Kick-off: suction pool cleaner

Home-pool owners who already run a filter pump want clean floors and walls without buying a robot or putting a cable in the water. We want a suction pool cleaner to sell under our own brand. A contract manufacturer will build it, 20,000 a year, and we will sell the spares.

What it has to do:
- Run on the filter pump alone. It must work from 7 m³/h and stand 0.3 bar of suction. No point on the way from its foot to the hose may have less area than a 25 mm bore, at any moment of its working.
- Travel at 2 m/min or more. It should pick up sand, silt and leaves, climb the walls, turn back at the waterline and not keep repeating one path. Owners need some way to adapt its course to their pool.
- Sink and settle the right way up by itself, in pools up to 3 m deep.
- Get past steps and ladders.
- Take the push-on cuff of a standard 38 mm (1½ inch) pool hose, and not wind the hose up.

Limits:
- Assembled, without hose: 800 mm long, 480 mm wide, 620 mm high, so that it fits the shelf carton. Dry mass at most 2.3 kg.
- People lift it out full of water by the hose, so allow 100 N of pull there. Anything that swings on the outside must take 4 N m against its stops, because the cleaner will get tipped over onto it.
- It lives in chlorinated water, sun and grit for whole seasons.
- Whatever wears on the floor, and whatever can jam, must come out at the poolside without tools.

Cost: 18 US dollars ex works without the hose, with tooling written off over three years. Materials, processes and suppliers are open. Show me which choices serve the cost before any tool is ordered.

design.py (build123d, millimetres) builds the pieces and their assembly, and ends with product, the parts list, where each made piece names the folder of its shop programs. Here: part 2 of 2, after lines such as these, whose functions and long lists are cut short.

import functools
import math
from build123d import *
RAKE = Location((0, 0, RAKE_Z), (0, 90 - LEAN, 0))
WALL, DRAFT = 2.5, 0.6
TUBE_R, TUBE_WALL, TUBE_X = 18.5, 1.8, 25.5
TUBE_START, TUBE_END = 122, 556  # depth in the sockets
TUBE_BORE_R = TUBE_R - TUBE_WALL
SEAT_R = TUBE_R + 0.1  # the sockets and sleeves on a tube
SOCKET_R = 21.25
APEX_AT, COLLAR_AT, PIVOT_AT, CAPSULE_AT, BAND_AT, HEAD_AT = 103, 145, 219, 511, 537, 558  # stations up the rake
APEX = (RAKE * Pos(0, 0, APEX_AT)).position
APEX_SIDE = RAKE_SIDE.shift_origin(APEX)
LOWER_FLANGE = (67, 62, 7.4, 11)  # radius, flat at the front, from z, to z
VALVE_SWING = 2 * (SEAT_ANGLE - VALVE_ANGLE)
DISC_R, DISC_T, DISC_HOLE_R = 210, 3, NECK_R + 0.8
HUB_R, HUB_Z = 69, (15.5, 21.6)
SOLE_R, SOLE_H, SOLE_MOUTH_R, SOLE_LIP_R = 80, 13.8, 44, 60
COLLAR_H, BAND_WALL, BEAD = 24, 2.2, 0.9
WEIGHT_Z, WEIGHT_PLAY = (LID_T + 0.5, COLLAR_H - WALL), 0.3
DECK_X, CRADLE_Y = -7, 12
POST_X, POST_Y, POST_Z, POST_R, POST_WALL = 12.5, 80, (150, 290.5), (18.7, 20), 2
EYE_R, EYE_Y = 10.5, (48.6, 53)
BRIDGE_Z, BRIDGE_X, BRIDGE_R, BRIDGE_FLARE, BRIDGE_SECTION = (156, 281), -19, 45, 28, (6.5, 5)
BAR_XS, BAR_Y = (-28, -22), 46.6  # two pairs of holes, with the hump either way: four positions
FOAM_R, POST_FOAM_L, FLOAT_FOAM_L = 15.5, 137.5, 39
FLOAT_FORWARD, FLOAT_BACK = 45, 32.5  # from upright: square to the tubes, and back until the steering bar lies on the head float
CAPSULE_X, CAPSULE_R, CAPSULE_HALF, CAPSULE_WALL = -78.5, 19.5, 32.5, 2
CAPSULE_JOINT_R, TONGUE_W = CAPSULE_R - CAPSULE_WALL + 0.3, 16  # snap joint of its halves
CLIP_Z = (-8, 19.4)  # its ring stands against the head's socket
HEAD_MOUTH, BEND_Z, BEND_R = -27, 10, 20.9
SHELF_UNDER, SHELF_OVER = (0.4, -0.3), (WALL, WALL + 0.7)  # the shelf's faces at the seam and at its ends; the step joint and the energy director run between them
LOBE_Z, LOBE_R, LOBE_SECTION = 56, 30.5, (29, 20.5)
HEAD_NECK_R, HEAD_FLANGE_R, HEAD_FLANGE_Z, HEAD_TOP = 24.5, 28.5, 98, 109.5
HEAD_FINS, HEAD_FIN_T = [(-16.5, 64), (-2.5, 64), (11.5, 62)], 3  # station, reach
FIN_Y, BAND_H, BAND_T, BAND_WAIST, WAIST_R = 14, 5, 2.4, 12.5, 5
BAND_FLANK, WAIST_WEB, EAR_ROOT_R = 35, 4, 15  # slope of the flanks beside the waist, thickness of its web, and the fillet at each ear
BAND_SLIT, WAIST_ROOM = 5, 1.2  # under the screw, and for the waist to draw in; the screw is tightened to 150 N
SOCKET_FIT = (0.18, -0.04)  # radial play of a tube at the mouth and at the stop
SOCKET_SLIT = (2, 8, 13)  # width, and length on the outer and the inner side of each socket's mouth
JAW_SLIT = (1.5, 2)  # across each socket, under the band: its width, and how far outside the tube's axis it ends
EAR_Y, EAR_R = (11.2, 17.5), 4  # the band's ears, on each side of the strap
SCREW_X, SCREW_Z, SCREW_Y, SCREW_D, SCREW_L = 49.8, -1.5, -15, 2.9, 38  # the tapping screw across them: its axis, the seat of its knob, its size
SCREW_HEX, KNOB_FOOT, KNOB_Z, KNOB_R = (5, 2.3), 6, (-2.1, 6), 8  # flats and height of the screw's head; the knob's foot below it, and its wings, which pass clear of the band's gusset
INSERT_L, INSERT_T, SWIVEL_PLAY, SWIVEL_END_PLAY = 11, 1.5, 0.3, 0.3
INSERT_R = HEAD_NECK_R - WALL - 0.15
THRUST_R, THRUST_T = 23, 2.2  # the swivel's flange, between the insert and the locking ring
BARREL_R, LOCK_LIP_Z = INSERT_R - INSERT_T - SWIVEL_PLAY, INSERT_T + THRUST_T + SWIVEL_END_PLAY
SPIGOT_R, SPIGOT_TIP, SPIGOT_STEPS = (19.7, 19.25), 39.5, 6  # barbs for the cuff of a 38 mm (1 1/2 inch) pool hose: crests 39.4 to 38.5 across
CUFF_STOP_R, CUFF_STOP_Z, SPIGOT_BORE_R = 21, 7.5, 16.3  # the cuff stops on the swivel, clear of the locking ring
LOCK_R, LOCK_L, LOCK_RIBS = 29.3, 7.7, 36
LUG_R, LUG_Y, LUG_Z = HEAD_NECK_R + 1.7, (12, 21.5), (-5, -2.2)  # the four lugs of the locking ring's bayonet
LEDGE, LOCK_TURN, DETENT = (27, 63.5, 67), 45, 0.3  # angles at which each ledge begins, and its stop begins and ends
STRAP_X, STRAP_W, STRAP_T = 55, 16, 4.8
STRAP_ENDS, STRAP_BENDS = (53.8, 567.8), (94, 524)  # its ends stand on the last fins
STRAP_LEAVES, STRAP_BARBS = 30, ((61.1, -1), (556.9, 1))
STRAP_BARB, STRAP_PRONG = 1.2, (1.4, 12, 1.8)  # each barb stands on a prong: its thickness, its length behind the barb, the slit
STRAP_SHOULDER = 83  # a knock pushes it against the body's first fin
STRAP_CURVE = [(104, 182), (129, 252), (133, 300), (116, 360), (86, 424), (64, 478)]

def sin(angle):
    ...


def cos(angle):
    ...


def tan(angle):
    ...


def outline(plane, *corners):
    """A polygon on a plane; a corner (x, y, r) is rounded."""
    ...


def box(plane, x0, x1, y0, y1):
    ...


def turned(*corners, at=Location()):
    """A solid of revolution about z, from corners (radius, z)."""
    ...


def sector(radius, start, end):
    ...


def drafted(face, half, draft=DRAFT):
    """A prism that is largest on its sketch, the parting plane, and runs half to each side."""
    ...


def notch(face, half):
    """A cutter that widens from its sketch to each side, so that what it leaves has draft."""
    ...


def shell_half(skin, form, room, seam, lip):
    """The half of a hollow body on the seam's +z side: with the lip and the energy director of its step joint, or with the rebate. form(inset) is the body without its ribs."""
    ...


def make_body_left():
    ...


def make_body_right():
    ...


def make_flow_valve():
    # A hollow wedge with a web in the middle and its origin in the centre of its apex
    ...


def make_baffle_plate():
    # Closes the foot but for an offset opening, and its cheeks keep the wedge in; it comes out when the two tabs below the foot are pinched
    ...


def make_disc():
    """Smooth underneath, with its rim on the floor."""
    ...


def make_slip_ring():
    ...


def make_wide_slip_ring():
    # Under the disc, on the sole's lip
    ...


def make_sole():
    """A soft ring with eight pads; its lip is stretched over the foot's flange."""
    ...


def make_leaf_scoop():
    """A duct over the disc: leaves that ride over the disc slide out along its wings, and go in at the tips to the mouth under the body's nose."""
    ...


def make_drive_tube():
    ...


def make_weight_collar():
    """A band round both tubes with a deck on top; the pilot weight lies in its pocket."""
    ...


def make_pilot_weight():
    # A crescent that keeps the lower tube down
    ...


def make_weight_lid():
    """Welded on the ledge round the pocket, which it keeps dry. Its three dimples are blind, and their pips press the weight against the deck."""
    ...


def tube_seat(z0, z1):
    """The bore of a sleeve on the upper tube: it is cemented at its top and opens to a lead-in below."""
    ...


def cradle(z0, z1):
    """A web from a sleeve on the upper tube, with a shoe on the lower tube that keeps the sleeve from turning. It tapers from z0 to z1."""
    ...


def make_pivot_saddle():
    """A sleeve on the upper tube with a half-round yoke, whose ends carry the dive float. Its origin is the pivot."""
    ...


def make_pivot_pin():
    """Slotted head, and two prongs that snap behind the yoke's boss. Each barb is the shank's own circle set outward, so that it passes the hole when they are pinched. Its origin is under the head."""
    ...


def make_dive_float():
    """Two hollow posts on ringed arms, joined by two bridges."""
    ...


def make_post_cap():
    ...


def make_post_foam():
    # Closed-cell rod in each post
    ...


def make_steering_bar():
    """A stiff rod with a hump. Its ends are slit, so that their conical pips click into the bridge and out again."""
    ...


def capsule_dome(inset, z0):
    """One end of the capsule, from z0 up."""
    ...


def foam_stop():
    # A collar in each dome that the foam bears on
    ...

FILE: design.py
def make_float_holder():
    """The upper half of the head float, on a stalk from a ring on the upper tube."""
    with BuildPart() as holder:
        with Locations((CAPSULE_X, 0, 0)):
            joint = CAPSULE_JOINT_R - 0.1
            add(capsule_dome(0, 0.2))
            add(turned((0, -6), (joint - 0.5, -5.8), (joint + 0.55, -3.7), (joint + 0.55, -3.2), (joint, -3.15), (joint, 0), (CAPSULE_R - 0.5, 0.2), (CAPSULE_R - 0.5, 1), (0, 1)))
            for side in (-1, 1):  # only two barbed tongues stay, so that the cap lets go when it is squeezed across them
                add(notch(box(Plane.XZ, *sorted((side * TONGUE_W / 2, side * (CAPSULE_R + 1))), -8, 0), CAPSULE_R + 1), mode=Mode.SUBTRACT)
        z0, z1 = CLIP_Z
        ring = TUBE_R + 2.2
        add(turned((0, z0 - 0.5), (TUBE_R, z0 - 0.5), (ring + BEAD, z0), (ring + BEAD, z0 + 1.2), (ring, z0 + 2), (ring, z1 - 2), (ring + BEAD, z1 - 1.2), (ring + BEAD, z1), (TUBE_R, z1 + 0.5), (0, z1 + 0.5), at=Pos(-TUBE_X, 0, 0)))
        x0, x1 = CAPSULE_X + CAPSULE_R - 2, -TUBE_X - TUBE_R + 1
        add(drafted(outline(Plane.XZ, (x0, 1), (x1, -2), (x1, 12), (x0, 10)), 1.4))
        add(drafted(box(Plane.XZ, x0 - 1, x1 - 1, 3.8, 6.8), 7))
        add(cradle(z1 - 4, z0) & drafted(box(Plane.XZ, -10, 20, z0 + 1, z1 - 5), CRADLE_Y + 1))
        add([holder_hollow(), tube_seat(z0 - 0.5, z1)], mode=Mode.SUBTRACT)
        add(Pos(CAPSULE_X, 0, 0) * foam_stop())
    return holder.part


def holder_hollow():
    radius, top = CAPSULE_JOINT_R - 1.5, CAPSULE_HALF - CAPSULE_WALL
    return turned((0, -8), (radius, -8), (radius - 0.5, top - 1.5, radius - 3.5), (0, top), at=Pos(CAPSULE_X, 0, 0))


def make_float_cap():
    with BuildPart() as cap:
        add(capsule_dome(0, 0))
        joint, top = CAPSULE_JOINT_R, CAPSULE_HALF - CAPSULE_WALL
        add(turned((0, -1), (joint + 0.8, -1), (joint + 0.05, 0.6), (joint, 3.05), (joint + 0.52, 3.1), (joint + 0.5, 3.9), (joint - 0.2, 6.5), (joint - 0.6, top - 1.5, joint - 4), (1.3, top), (1.3, top + 3), (0, top + 3)), mode=Mode.SUBTRACT)
        add(foam_stop())
    return cap.part


def make_float_foam():
    # Closed-cell rod in the capsule
    with BuildPart() as foam:
        Cylinder(FOAM_R, FLOAT_FOAM_L)
    return foam.part


# ---- Head
def head_bend(inset):
    """The U that joins the two tubes, standing on its shelf."""
    radius, reach = BEND_R - inset, TUBE_X + BEND_R + 1
    flat = radius + 0.5
    with BuildPart() as bend:
        with BuildSketch(Plane.XY) as section:
            with BuildLine():
                ThreePointArc((TUBE_X, -radius), (TUBE_X + radius, 0), (TUBE_X, radius))
                Polyline((TUBE_X, radius), (0, flat), (0, -flat), (TUBE_X, -radius))
            make_face()
        revolve(Pos(0, 0, BEND_Z) * section.sketch, Axis((0, 0, BEND_Z), (0, -1, 0)), 180)
        extrude(Pos(0, 0, -1) * (section.sketch + section.sketch.mirror(Plane.YZ)), BEND_Z + 1, dir=(0, 0, 1), clean=False)
        middle, ends = [under + (over - under) * inset / WALL for under, over in zip(SHELF_UNDER, SHELF_OVER)]
        extrude(outline(Plane.XZ, (-reach, ends), (0, middle), (reach, ends), (reach, -5), (-reach, -5)), 30, both=True, mode=Mode.SUBTRACT)
    return bend.part


def head_lobes(inset):
    """The two outlets that leave the sides of the U and meet under the swivel: a ring at right angles to it."""
    with BuildPart() as lobes:
        with BuildSketch(Plane.XZ):
            with Locations((0, LOBE_Z - LOBE_R)):
                Ellipse(LOBE_SECTION[0] - inset, LOBE_SECTION[1] - inset, rotation=180)
        revolve(axis=Axis((0, 0, LOBE_Z), (1, 0, 0)))
    return lobes.part


def head_socket(inset, side):
    mouth, radius, band = HEAD_MOUTH, SOCKET_R - inset, BAND_AT - HEAD_AT + BAND_H / 2 + 0.1
    bead = [] if inset else [(radius, band), (radius + 0.5, band + 0.3), (radius, band + 1.5)]  # the band stops against it
    return turned((0, mouth), (radius - 0.4, mouth), (radius, mouth + 1), *bead, (radius, 1.5), (radius - 1.5, 5), (0, 5), at=Pos(side * TUBE_X, 0, 0))


@functools.cache
def head_form(inset):
    with BuildPart() as form:
        add([head_bend(inset), head_lobes(inset), head_socket(inset, -1), head_socket(inset, 1)])
        radius, low, flange_z = HEAD_NECK_R - inset, LOBE_Z + LOBE_R, HEAD_FLANGE_Z
        collar = [] if inset else [(radius, flange_z - 0.6), (HEAD_FLANGE_R, flange_z), (HEAD_FLANGE_R, flange_z + 2), (radius, flange_z + 2.6)]
        add(turned((0, low), (radius, low), *collar, (radius, HEAD_TOP - 0.2), (HEAD_NECK_R - WALL - 0.5, HEAD_TOP - 0.1), (0, HEAD_TOP - 0.1)))
    return form.part


def head_socket_bore(side):
    """A taper, in which the tube's end is a light push fit and seals. Its mouth is slit, so that the band closes it on the tube."""
    stop, (width, outer, inner) = TUBE_END - HEAD_AT, SOCKET_SLIT
    with BuildPart() as bore:
        add(turned((0, HEAD_MOUTH - 1), (SEAT_R + 1.1, HEAD_MOUTH - 1), (TUBE_R + SOCKET_FIT[0], HEAD_MOUTH + 1), (TUBE_R + SOCKET_FIT[1], stop), (TUBE_BORE_R, stop), (TUBE_BORE_R - 0.1, WALL + 1.5), (0, WALL + 1.5)))
        for way, length in ((side, outer - 0.2), (-side, inner)):
            add(drafted(box(Plane.XY.offset(HEAD_MOUTH), *sorted((0, way * (SOCKET_R + 1.2))), -width / 2 - 0.1, width / 2 + 0.1), length))
    return Pos(side * TUBE_X, 0, 0) * bore.part


def jaw_slit(side):
    # Frees the outer half of a socket's mouth as two jaws, which the band bends onto the tube
    (width, end), top, reach = JAW_SLIT, BAND_AT - HEAD_AT + BAND_H / 2 + 0.35, SOCKET_R + 1
    loss = (reach - end) * tan(DRAFT)
    corners = [(end, top - width + loss, 0.4), (reach, top - width), (reach, top), (end, top - loss, 0.4)]
    return extrude(outline(Plane.XZ, *[(side * (TUBE_X + x), *rest) for x, *rest in corners]), reach, both=True, mode=Mode.PRIVATE)


@functools.cache
def head_room():
    # The water's way through the head
    with BuildPart() as room:
        add([head_bend(WALL), head_lobes(WALL), head_socket_bore(-1), head_socket_bore(1), jaw_slit(-1), jaw_slit(1)])
        bore, low = HEAD_NECK_R - WALL, LOBE_Z + LOBE_R
        add(turned((0, low), (bore, low), (bore, HEAD_TOP - 0.6), (bore + 1, HEAD_TOP + 1), (0, HEAD_TOP + 1)))
    return room.part


@functools.cache
def head_skin():
    with BuildPart() as skin:
        add(head_form(0))
        rim = LOBE_Z - LOBE_R - LOBE_SECTION[1]
        revolve(outline(Plane.XZ, (-1, rim + 1), (-0.7, rim - 0.6), (0.7, rim - 0.6), (1, rim + 1)), Axis((0, 0, LOBE_Z), (1, 0, 0)))  # bead of the seam
        # Four lugs for the locking ring
        low, high = [HEAD_TOP + z for z in LUG_Z]
        lugs = turned((HEAD_NECK_R - 1, low - 1), (LUG_R, low - 1), (LUG_R, high - 0.3), (HEAD_NECK_R - 1, high + 0.4))
        for side in (-1, 1):
            add(lugs & drafted(box(Plane.YZ, *sorted(side * y for y in LUG_Y), low - 0.15, 2 * HEAD_TOP), LUG_R + 1))
    return skin.part


def head_strap_slot():
    """Through two fins, with a lead-in under the first."""
    x, y, low = STRAP_T / 2 + 0.4, STRAP_W / 2 + 0.7, HEAD_FINS[0][0] - HEAD_FIN_T / 2
    levels = [(HEAD_MOUTH, 0.9), (low, 0.8), (low + 1, 0), (HEAD_FINS[1][0] + HEAD_FIN_T, -0.2)]
    return Solid.make_loft([box(Plane.XY.offset(z), STRAP_X - x - more, STRAP_X + x + more, -y - more, y + more).outer_wire() for z, more in levels], ruled=True)


def make_head_upper():
    with BuildPart() as shell:
        add(shell_half(head_skin(), head_form, head_room(), Plane.YZ.reverse(), lip=False))
    return shell.part


def make_head_lower():
    with BuildPart() as shell:
        with BuildPart(mode=Mode.PRIVATE) as finned:
            add(head_skin())
            for z, reach in HEAD_FINS:
                root = TUBE_X + TUBE_R - 8
                plan = outline(Plane.XY.offset(z - 3), (root, -FIN_Y - 1), (reach, -FIN_Y, 3), (reach, FIN_Y, 3), (root, FIN_Y + 1))
                add(extrude(plan, 6, mode=Mode.PRIVATE) & drafted(box(Plane.YZ.offset(root), -20, 20, z - HEAD_FIN_T / 2, z + HEAD_FIN_T / 2), 35))
            add(head_strap_slot(), mode=Mode.SUBTRACT)
        add(shell_half(finned.part, head_form, head_room(), Plane.YZ, lip=True))
    return shell.part


def band_holes():
    """The screw's way through the near ear, with the seat of its knob, and its pilot hole in the far one."""
    at, (inner, outer), clear, pilot = Pos(SCREW_X, 0, SCREW_Z) * Rot(-90, 0, 0), EAR_Y, SCREW_D / 2 + 0.15, 0.4 * SCREW_D
    near = turned((0, -outer - 1), (3.1, -outer - 1), (3, SCREW_Y), (clear + 0.05, SCREW_Y), (clear, 0.5 - inner), (0, 0.5 - inner), at=at)
    far = turned((0, inner - 0.5), (pilot - 0.04, inner - 0.5), (pilot + 0.04, outer + 1), (0, outer + 1), at=at)
    return near, far


def band_plan():
    """Two loops. Straight flanks lead their pull into the waist, and a fillet leads it into each ear, which stands on a gusset."""
    reach, ear = SOCKET_R + BAND_T, EAR_Y[1]
    flank_x, flank_y = TUBE_X - reach * sin(BAND_FLANK), reach * cos(BAND_FLANK)
    waist_x, root_x = flank_x - (flank_y - BAND_WAIST) / tan(BAND_FLANK), TUBE_X + math.sqrt(reach ** 2 - ear ** 2)
    with BuildSketch() as plan:
        with BuildLine():
            RadiusArc((-TUBE_X - reach, 0), (-flank_x, flank_y), reach)
            Polyline((-flank_x, flank_y), (-waist_x, BAND_WAIST), (waist_x, BAND_WAIST), (flank_x, flank_y))
            RadiusArc((flank_x, flank_y), (root_x, ear), reach)
            Polyline((root_x, ear), (SCREW_X, ear), (SCREW_X, 0))
            mirror(about=Plane.XZ)
        make_face()
        for x, radius in ((-waist_x, WAIST_R), (waist_x, WAIST_R), (root_x, EAR_ROOT_R)):
            fillet(plan.vertices().filter_by_position(Axis.X, x - 0.1, x + 0.1), radius)
    return plan.sketch


def make_head_band():
    """A figure of eight that clamps the slit mouths of both sockets. The screw draws its ears together, and the waist passes the pull to the upper loop."""
    with BuildPart() as band:
        inner, outer = EAR_Y
        add(drafted(band_plan(), BAND_H / 2))
        for side in (-1, 1):
            with Locations((SCREW_X, side * (inner + outer) / 2, SCREW_Z)):
                Cylinder(EAR_R, outer - inner, rotation=(90, 0, 0))
            for x in (-2.4, 0, 2.4):  # ribbed finger pads on the waist
                add(drafted(box(Plane.XY, x - 0.7, x + 0.7, *sorted((side * (BAND_WAIST - 1), side * (BAND_WAIST + 1.6)))), BAND_H / 2 - 0.2))
        with BuildSketch() as opening:
            with Locations((-TUBE_X, 0), (TUBE_X, 0)):
                Circle(SOCKET_R)
            with Locations((TUBE_X - WAIST_ROOM, 0)):
                Circle(SOCKET_R - 0.2)
            add([box(Plane.XY, TUBE_X, 60, -BAND_SLIT / 2, BAND_SLIT / 2), box(Plane.XY, SCREW_X - SCREW_D / 2 - 0.25, 60, -inner - 0.1, inner + 0.1)])
        extrude(opening.sketch, 2 * EAR_R, both=True, mode=Mode.SUBTRACT)
        with BuildSketch(Plane.XY.offset(BAND_H / 2)) as hollow:  # the waist is cored to a web
            Rectangle(TUBE_X, 2 * (BAND_WAIST - BAND_T))
        add(drafted(hollow.sketch, BAND_H - WAIST_WEB), mode=Mode.SUBTRACT)
        add(band_holes(), mode=Mode.SUBTRACT)
    return band.part


def make_band_screw():
    with BuildPart() as screw:
        flats, high = SCREW_HEX
        add(turned((0, 0.5), (SCREW_D / 2, 0.5), (SCREW_D / 2, 2.3 - SCREW_L), (0.3, -SCREW_L), (0, -SCREW_L)))
        with BuildSketch():
            RegularPolygon(flats / 2, 6, major_radius=False)
        extrude(amount=high)
    return screw.part


def make_band_knob():
    """Two wings for finger and thumb. The screw's hexagon is pressed into its hub, and its foot turns on the seat in the band's ear. Its origin is under the screw's head."""
    with BuildPart() as knob:
        (flats, high), (low, top) = SCREW_HEX, KNOB_Z
        add(turned((0, -KNOB_FOOT), (2.75, -KNOB_FOOT), (2.8, low), (5, low), (4.95, high + 0.3), (0, high + 0.3)))
        extrude(outline(Plane.XY.offset(low), (-KNOB_R, -1.3, 1), (KNOB_R, -1.3, 1), (KNOB_R, 1.3, 1), (-KNOB_R, 1.3, 1)), top - low, taper=DRAFT)
        Cylinder(SCREW_D / 2 + 0.15, 3 * KNOB_FOOT, mode=Mode.SUBTRACT)
        with BuildSketch(Plane.XY.offset(top), mode=Mode.PRIVATE) as pocket:  # tight on the hexagon at its floor
            RegularPolygon(flats / 2 - 0.03 + top * tan(DRAFT), 6, major_radius=False)
        add(drafted(pocket.sketch, top), mode=Mode.SUBTRACT)
    return knob.part


# ---- Swivel: origins on top of the head's neck
def make_swivel_insert():
    # A low-friction bush that lines the neck; its flange takes the suction's thrust
    with BuildPart() as insert:
        bore = INSERT_R - INSERT_T
        add(turned((bore - 0.12, -INSERT_L), (INSERT_R - 0.6, -INSERT_L), (INSERT_R - 0.15, -INSERT_L + 0.6), (INSERT_R, 0), (HEAD_NECK_R - 0.2, 0), (HEAD_NECK_R - 0.2, INSERT_T), (bore + 0.4, INSERT_T), (bore, INSERT_T - 0.5)))
    return insert.part


def make_swivel():
    with BuildPart() as swivel:
        (root, tip), low, thrust = SPIGOT_R, 0.5 - INSERT_L, INSERT_T + SWIVEL_END_PLAY / 2
        pitch, fall = (SPIGOT_TIP - CUFF_STOP_Z) / (SPIGOT_STEPS + 1), (root - tip) / (SPIGOT_STEPS - 1)
        barbs = [corner for k in range(SPIGOT_STEPS) for r, z in [(root - k * fall, CUFF_STOP_Z + (k + 1) * pitch)] for corner in ((r - 0.6, z - 0.1), (r, z), (r, z + 0.6))]
        barrel = [(BARREL_R - 2.2, low), (BARREL_R - 0.6, low), (BARREL_R - 0.15, low + 0.5), (BARREL_R, thrust), (THRUST_R, thrust), (THRUST_R, thrust + THRUST_T)]
        stop = [(CUFF_STOP_R, thrust + THRUST_T), (CUFF_STOP_R, CUFF_STOP_Z - 0.3), (CUFF_STOP_R - 0.3, CUFF_STOP_Z), (root - 0.3, CUFF_STOP_Z)]
        add(turned(*barrel, *stop, *barbs, (tip - 1.3, SPIGOT_TIP), (SPIGOT_BORE_R, SPIGOT_TIP), (BARREL_R - 2.5, CUFF_STOP_Z)))
    return swivel.part


def ring_windows():
    # Over each ledge of the bayonet the ring's top is open, for the pin that moulds the ledge
    start, stop, _ = LEDGE
    ledge, skirt, top = LUG_Z[0] - 0.2, LUG_R + 0.2, LOCK_LIP_Z + WALL + 1
    window = turned((HEAD_NECK_R + 0.1, ledge), (skirt, ledge), (skirt + 0.15, top), (HEAD_NECK_R - 0.05, top))
    window &= drafted(Pos(0, 0, top + 1) * sector(LOCK_R + 5, start - 1.2, stop + 0.3), top - ledge + 2)
    return [Rot(0, 0, 90 * k) * window for k in range(4)]


def make_locking_ring():
    """Holds the insert and the swivel in; it goes on with an eighth of a turn, and clicks past a detent."""
    with BuildPart() as ring:
        skirt, hole, lip, top = LUG_R + 0.2, CUFF_STOP_R + SWIVEL_PLAY, LOCK_LIP_Z, LOCK_LIP_Z + WALL - 0.2
        outside = [(LOCK_R - 0.8, -LOCK_L), (LOCK_R - 1, lip - 1.5), (LOCK_R - 1.6, top - 0.8), (skirt - 1.5, top)]
        seat = [(THRUST_R + 0.3, lip), (THRUST_R + 0.35, INSERT_T + 0.05), (HEAD_NECK_R + 0.2, INSERT_T + 0.05)]  # it stands on the insert, and leaves the swivel its end play
        add(turned((skirt + 0.15, -LOCK_L), *outside, (hole + 0.05, top), (hole, lip), *seat, (skirt, INSERT_T + 0.05)))
        # Four ledges pass between the lugs and turn under them, over a detent and up to a stop
        start, stop, end = LEDGE
        ledge = turned((HEAD_NECK_R + 0.7, -LOCK_L), (skirt + 0.5, -LOCK_L), (skirt + 0.5, lip - 1), (HEAD_NECK_R + 0.1, lip - 1), (HEAD_NECK_R + 0.22, 0.5 - LOCK_L))
        ledge &= drafted(Pos(0, 0, lip) * sector(LOCK_R + 5, start - 0.3, end + 0.3), lip + LOCK_L + 1)
        detent = turned((0, LUG_Z[0] - 1), (1.4, LUG_Z[0] - 1), (1.5, lip - 1), (0, lip - 1), at=Rot(0, 0, start - 3.5) * Pos(LUG_R - DETENT + 1.42, 0, 0))
        with PolarLocations(0, 4):
            add([ledge, detent & turned((0, -LOCK_L), (skirt + 0.5, -LOCK_L), (skirt + 0.5, lip), (0, lip))])
        add(ring_windows(), mode=Mode.SUBTRACT)
        with PolarLocations(0, LOCK_RIBS):
            add(extrude(box(Plane.XY.offset(-LOCK_L), LOCK_R - 2, LOCK_R, -1.5, 1.5), LOCK_L - 1, taper=1, mode=Mode.PRIVATE))
    return ring.part


# ---- Bumper strap
def make_bumper_strap():
    """A stiff bow that fends the cleaner off steps and ladders; a sprung barb at each end catches behind a fin."""
    with BuildPart() as strap:
        (low, high), (leave, enter) = STRAP_ENDS, STRAP_BENDS
        with BuildLine(Plane.XZ) as path:
            Line((STRAP_X, low), (STRAP_X, leave - 6))
            bend = JernArc((STRAP_X, leave - 6), (0, 1), 25, -STRAP_LEAVES)
            Spline(bend @ 1, *STRAP_CURVE, (STRAP_X, enter + 8), tangents=[bend % 1, (0, 1)])
            Line((STRAP_X, enter + 8), (STRAP_X, high))
        half, edge = STRAP_W / 2, STRAP_T / 2 - STRAP_W / 2 * tan(1.2)
        section = outline(Plane((STRAP_X, 0, low)), (-STRAP_T / 2, 0), (-edge, -half, 1), (edge, -half, 1), (STRAP_T / 2, 0), (edge, half, 1), (-edge, half, 1))
        sweep(section, path.wire())
        add(drafted(box(Plane.XZ, 0, 200, low + 0.1, high - 0.1), half + 1, 1), mode=Mode.INTERSECT)
        face, back, (prong, length, slit) = STRAP_X - STRAP_T / 2, STRAP_X + STRAP_T / 2, STRAP_PRONG
        for (z, way), end in zip(STRAP_BARBS, STRAP_ENDS):
            barb = [(face + 1, z), (face - STRAP_BARB, z), (face - STRAP_BARB, z + 0.8 * way), (face + 0.3, z + 4.5 * way), (face + 1, z + 4.5 * way)]
            add(drafted(outline(Plane.XZ, *barb), half - 2, 1))
            root, tip, beyond = z - length * way, z + 5 * way, end + way
            gap = [(face + prong, root, 0.5), (face + prong + slit - 0.5, root, 0.5), (face + prong + slit, beyond), (face - 1, beyond), (face - 1, tip), (face + prong, tip)]
            nose = [(back + 1, end - 5 * way), (back + 1, beyond), (back - 0.8, beyond)]
            add([notch(outline(Plane.XZ, *corners[::way]), half + 1) for corners in (gap, nose)], mode=Mode.SUBTRACT)
        shoulder = [(face + 1, STRAP_SHOULDER), (face - 1.6, STRAP_SHOULDER), (face - 1.6, STRAP_SHOULDER + 1), (face + 0.2, STRAP_SHOULDER + 5), (face + 1, STRAP_SHOULDER + 5)]
        add(drafted(outline(Plane.XZ, *shoulder), half - 2, 1))
    return strap.part


# ---- Places
FLOAT = Pos((RAKE * Pos(0, 0, PIVOT_AT)).position)
VALVE = APEX_SIDE.location * Rot(0, 0, VALVE_SWING / 2)  # it lies on the lower seat
NECK = RAKE * Pos(0, 0, HEAD_AT + HEAD_TOP)
CAPSULE = RAKE * Pos(CAPSULE_X, 0, CAPSULE_AT)
SCREW = RAKE * Pos(SCREW_X, SCREW_Y - KNOB_FOOT, BAND_AT + SCREW_Z) * Rot(90, 0, 0)

if __name__ == "__main__":
    tube, pin, cap, foam = make_drive_tube(), make_pivot_pin(), make_post_cap(), make_post_foam()

    assembly = Compound(children=[
        Location() * make_body_left(),  # Body left-1
        Location() * make_body_right(),  # Body right-1
        VALVE * make_flow_valve(),  # Flow valve-1
        Location() * make_baffle_plate(),  # Baffle plate-1
        Location() * make_disc(),  # Disc-1
        Pos(0, 0, HUB_Z[1] + 0.2) * make_slip_ring(),  # Slip ring-1
        Pos(0, 0, SOLE_H + 0.05) * make_wide_slip_ring(),  # Wide slip ring-1
        Location() * make_sole(),  # Sole-1
        Location() * make_leaf_scoop(),  # Leaf scoop-1
        *[RAKE * Pos(x, 0, TUBE_START) * tube for x in (-TUBE_X, TUBE_X)],  # Drive tube
        RAKE * Pos(0, 0, COLLAR_AT) * make_weight_collar(),  # Weight collar-1
        RAKE * Pos(0, 0, COLLAR_AT + WEIGHT_Z[0]) * make_pilot_weight(),  # Pilot weight-1
        RAKE * Pos(0, 0, COLLAR_AT) * make_weight_lid(),  # Weight lid-1
        RAKE * Pos(0, 0, PIVOT_AT) * make_pivot_saddle(),  # Pivot saddle-1
        *[RAKE * Pos(0, side * (EYE_Y[1] + 0.3), PIVOT_AT) * Rot(-side * 90, 0, 0) * pin for side in (-1, 1)],  # Pivot pin
        FLOAT * make_dive_float(),  # Dive float-1
        *[FLOAT * Pos(POST_X, y, POST_Z[1]) * cap for y in (-POST_Y, POST_Y)],  # Post cap
        *[FLOAT * Pos(POST_X, y, POST_Z[0] + POST_WALL + 0.8) * foam for y in (-POST_Y, POST_Y)],  # Post foam
        FLOAT * Pos(BAR_XS[0], 0, BRIDGE_Z[1]) * make_steering_bar(),  # Steering bar-1
        RAKE * Pos(0, 0, CAPSULE_AT) * make_float_holder(),  # Float holder-1
        CAPSULE * Rot(180, 0, 0) * make_float_cap(),  # Float cap-1
        CAPSULE * make_float_foam(),  # Float foam-1
        RAKE * Pos(0, 0, HEAD_AT) * make_head_upper(),  # Head upper-1
        RAKE * Pos(0, 0, HEAD_AT) * make_head_lower(),  # Head lower-1
        RAKE * Pos(0, 0, BAND_AT) * make_head_band(),  # Head band-1
        SCREW * make_band_screw(),  # Band screw-1
        SCREW * make_band_knob(),  # Band knob-1
        NECK * make_swivel_insert(),  # Swivel insert-1
        NECK * make_swivel(),  # Swivel-1
        NECK * make_locking_ring(),  # Locking ring-1
        RAKE * make_bumper_strap(),  # Bumper strap-1
    ])

    GREY, BLUE = "#46545a plastic", "#2530b8 plastic"
    pieces = {
        "Body left": ("ASA", GREY), "Body right": ("ASA", GREY), "Flow valve": ("acetal (POM)", "yellow plastic"), "Baffle plate": ("acetal (POM)", "#30363a plastic"),
        "Disc": ("silicone", BLUE), "Slip ring": ("HDPE", "#30363a plastic"), "Wide slip ring": ("HDPE", "#30363a plastic"), "Sole": ("TPU", "#2a9aa5 plastic"), "Leaf scoop": ("TPU", GREY),
        "Drive tube": ("PVC", "#586870 plastic"), "Weight collar": ("ASA", GREY), "Pilot weight": ("sintered stainless steel", "stainless steel"), "Weight lid": ("ASA", GREY),
        "Pivot saddle": ("ASA", GREY), "Pivot pin": ("acetal (POM)", GREY), "Dive float": ("PP", GREY), "Post cap": ("PP", GREY), "Post foam": ("foam", "white plastic"), "Steering bar": ("acetal (POM)", GREY),
        "Float holder": ("ASA", GREY), "Float cap": ("PP", GREY), "Float foam": ("foam", "white plastic"),
        "Head upper": ("ASA", GREY), "Head lower": ("ASA", GREY), "Head band": ("acetal (POM)", BLUE), "Band knob": ("acetal (POM)", BLUE), "Swivel insert": ("HDPE", "white plastic"), "Swivel": ("acetal (POM)", GREY), "Locking ring": ("acetal (POM)", GREY),
        "Bumper strap": ("HDPE", BLUE),
    }
    UP, DOWN = tuple(Plane(RAKE).z_dir), tuple(-Plane(RAKE).z_dir)
    ACROSS = tuple(Plane(RAKE).x_dir)
    product = {
        "name": "Twin-tube suction pool cleaner",
        "yearly": 20000,
        "pieces": {
            **{name: {"folder": name.lower().replace(" ", "_"), "material": material, "finish": finish, **({"flexible": True} if name in ("Slip ring", "Wide slip ring") else {})} for name, (material, finish) in pieces.items()},
            "Band screw": {"bought": f"TAPPING {SCREW_D}x{SCREW_L}", "material": "stainless steel 316", "finish": "stainless steel"},
        },
        "bodies": {
            "frame": ["Body left-1", "Body right-1"],
            "disc": ["Disc-1"],
            "valve": ["Flow valve-1"],
            "float": ["Dive float-1", "Post cap-1", "Post cap-2", "Post foam-1", "Post foam-2", "Steering bar-1"],
            "swivel": ["Swivel-1"],
        },
        "joins": [
            ["Body left-1", "Body right-1", "weld"], ["Baffle plate-1", "Body left-1", "snap"], ["Baffle plate-1", "Body right-1", "snap"],
            ["Sole-1", "Body left-1", "snap"], ["Sole-1", "Body right-1", "snap"],  # its soft lip is buttoned over the flange
            ["Leaf scoop-1", "Body left-1", "snap"], ["Leaf scoop-1", "Body right-1", "snap"],
            *[[f"Drive tube-{k}", f"Body {side}-1", "glue"] for k in (1, 2) for side in ("left", "right")],  # solvent cement, as on the saddle and the float holder
            ["Weight lid-1", "Weight collar-1", "weld"], ["Pivot saddle-1", "Drive tube-1", "glue"], ["Pivot pin-1", "Pivot saddle-1", "snap"], ["Pivot pin-2", "Pivot saddle-1", "snap"],
            ["Post cap-1", "Dive float-1", "snap"], ["Post cap-2", "Dive float-1", "snap"], ["Steering bar-1", "Dive float-1", "snap"],
            ["Float holder-1", "Drive tube-1", "glue"], ["Float cap-1", "Float holder-1", "snap"],
            ["Head upper-1", "Head lower-1", "weld"], ["Head band-1", "Head upper-1", "clamp"], ["Head band-1", "Head lower-1", "clamp"], ["Band knob-1", "Band screw-1", "press"],
            *[[shell, f"Drive tube-{k}", how] for k, shell in ((1, "Head upper-1"), (2, "Head lower-1")) for how in ("press", "clamp")],  # the tube's end is pushed into the socket's taper, and the band closes the mouth's jaws on it
            ["Locking ring-1", "Head upper-1", "snap"], ["Locking ring-1", "Head lower-1", "snap"],  # a bayonet with a detent
            ["Bumper strap-1", "Body left-1", "snap"], ["Bumper strap-1", "Body right-1", "snap"], ["Bumper strap-1", "Head lower-1", "snap"],
        ],
        # No joint has a motor, and there is no cable or board: the water that the hose draws works the valve, and buoyancy the float
        "joints": [
            {"name": "disc", "type": "hinge", "on": "frame", "moves": "disc", "at": [0, 0, sum(HUB_Z) / 2], "axis": [0, 0, 1]},
            {"name": "valve", "type": "hinge", "on": "frame", "moves": "valve", "at": APEX, "axis": [0, 1, 0], "range": [0, VALVE_SWING], "holds_by": "load"},
            {"name": "float", "type": "hinge", "on": "frame", "moves": "float", "at": FLOAT.position, "axis": [0, 1, 0], "range": [-FLOAT_FORWARD, FLOAT_BACK], "holds_by": "load"},  # without the bar it goes back to 37, where its upper bridge meets the head float
            {"name": "swivel", "type": "hinge", "on": "frame", "moves": "swivel", "at": NECK.position, "axis": UP},
        ],
        "stops": [
            {"joint": "valve", "at": 0, "between": ["Flow valve-1", "Body left-1"]},
            {"joint": "valve", "at": VALVE_SWING, "between": ["Flow valve-1", "Body left-1"]},
            {"joint": "float", "at": -FLOAT_FORWARD, "between": ["Dive float-1", "Pivot saddle-1"]},
            {"joint": "float", "at": FLOAT_BACK, "between": ["Steering bar-1", "Float cap-1"]},
        ],
        "order": [
            {"put": ["Body left-1"]},
            {"put": ["Body right-1"], "from": [0, -1, 0], "travel": 20},
            {"put": ["Flow valve-1"], "path": [[-44, 0, -74], [0, 0, -60]]},
            {"put": ["Baffle plate-1"], "from": [0, 0, -1], "travel": 70},
            {"put": ["Drive tube-1", "Drive tube-2"], "from": UP, "travel": 35},
            {"group": "pilot weight", "steps": [{"put": ["Weight collar-1"]}, {"put": ["Pilot weight-1"], "from": DOWN, "travel": 30}, {"put": ["Weight lid-1"], "from": DOWN, "travel": 10}]},
            {"put": ["@pilot weight"], "from": UP, "travel": 420},
            {"put": ["Bumper strap-1"], "path": [[v * 35 for v in UP], [0, -80, 0]], "aside": {f"{name}-1": [v * 60 for v in UP] for name in ("Weight collar", "Pilot weight", "Weight lid")}},  # the collar waits up the tubes while the strap's foot goes in
            {"put": ["Pivot saddle-1"], "from": UP, "travel": 400},
            {"group": "head float", "steps": [{"put": ["Float holder-1"]}, {"put": ["Float foam-1"], "from": DOWN, "travel": 45}, {"put": ["Float cap-1"], "from": DOWN, "travel": 40}]},
            {"put": ["@head float"], "from": UP, "travel": 85},
            {"group": "head", "steps": [
                {"put": ["Head lower-1"]},
                {"put": ["Head upper-1"], "from": [-v for v in ACROSS], "travel": 20},
                {"put": ["Head band-1"], "from": DOWN, "travel": 20},
                {"put": ["Swivel insert-1"], "from": UP, "travel": 20},
                {"put": ["Swivel-1"], "from": UP, "travel": 20},
                {"put": ["Locking ring-1"], "turn": {"at": NECK.position, "axis": UP, "angle": LOCK_TURN}, "from": UP, "travel": 55},
            ]},
            {"put": ["@head"], "from": UP, "travel": 50},
            {"group": "thumb screw", "steps": [{"put": ["Band knob-1"]}, {"put": ["Band screw-1"], "from": [0, -1, 0], "travel": 50}]},
            {"put": ["@thumb screw"], "from": [0, -1, 0], "travel": 35},
            {"group": "dive float", "steps": [
                {"put": ["Dive float-1"]},
                {"put": ["Post foam-1", "Post foam-2"], "from": [0, 0, 1], "travel": 140},
                {"put": ["Post cap-1", "Post cap-2"], "from": [0, 0, 1], "travel": 15},
                {"put": ["Steering bar-1"], "from": [1, 0, 0], "travel": 80},
            ]},
            {"put": ["@dive float"], "path": [[20, 0, 0], [0, 0, 400]]},
            {"put": ["Pivot pin-1"], "from": [0, -1, 0], "travel": 20},
            {"put": ["Pivot pin-2"], "from": [0, 1, 0], "travel": 20},
            # The slit rings are wound into the foot's groove, and the scoop's strap, the disc and the sole are buttoned over its flange
            {"put": ["Leaf scoop-1"], "from": [0, 0, -1], "travel": 45},
            {"put": ["Slip ring-1"], "from": [0, 0, -1], "travel": 25},
            {"put": ["Disc-1"], "from": [0, 0, -1], "travel": 25},
            {"put": ["Wide slip ring-1"], "from": [0, 0, -1], "travel": 20},
            {"put": ["Sole-1"], "from": [0, 0, -1], "travel": 20},
        ],
        "show": [
            *[{"move": {"valve": VALVE_SWING * (beat % 2), "disc": 15 * beat, "swivel": 30 * beat, "float": lean}, "seconds": 0.4} for beat, lean in enumerate((-4, -12, -24, -36, -44, -36, -22, -6, 10, 24, 32, 24, 10, 0), 1)],
        ],
        "spec": {
            "grams": 1900,
            "size": [None, 2 * DISC_R, None],
            "loads": [{"on": "Swivel-1", "newtons": 100, "way": UP}, {"joint": "float", "newton_metres": 4}],  # three times its weight full of water, on the hose; the push on the float that tips it over
            "flows": [{"of": "water", "bar": 0.3, "in": [-10, 0, LOWER_FLANGE[3]], "out": (NECK * Pos(0, 0, SPIGOT_TIP - 3)).position, "open": {"valve": lies}, "bore": 25} for lies in (0, VALVE_SWING)],  # through each tube in turn; the 0.3 bar is suction
        },
    }
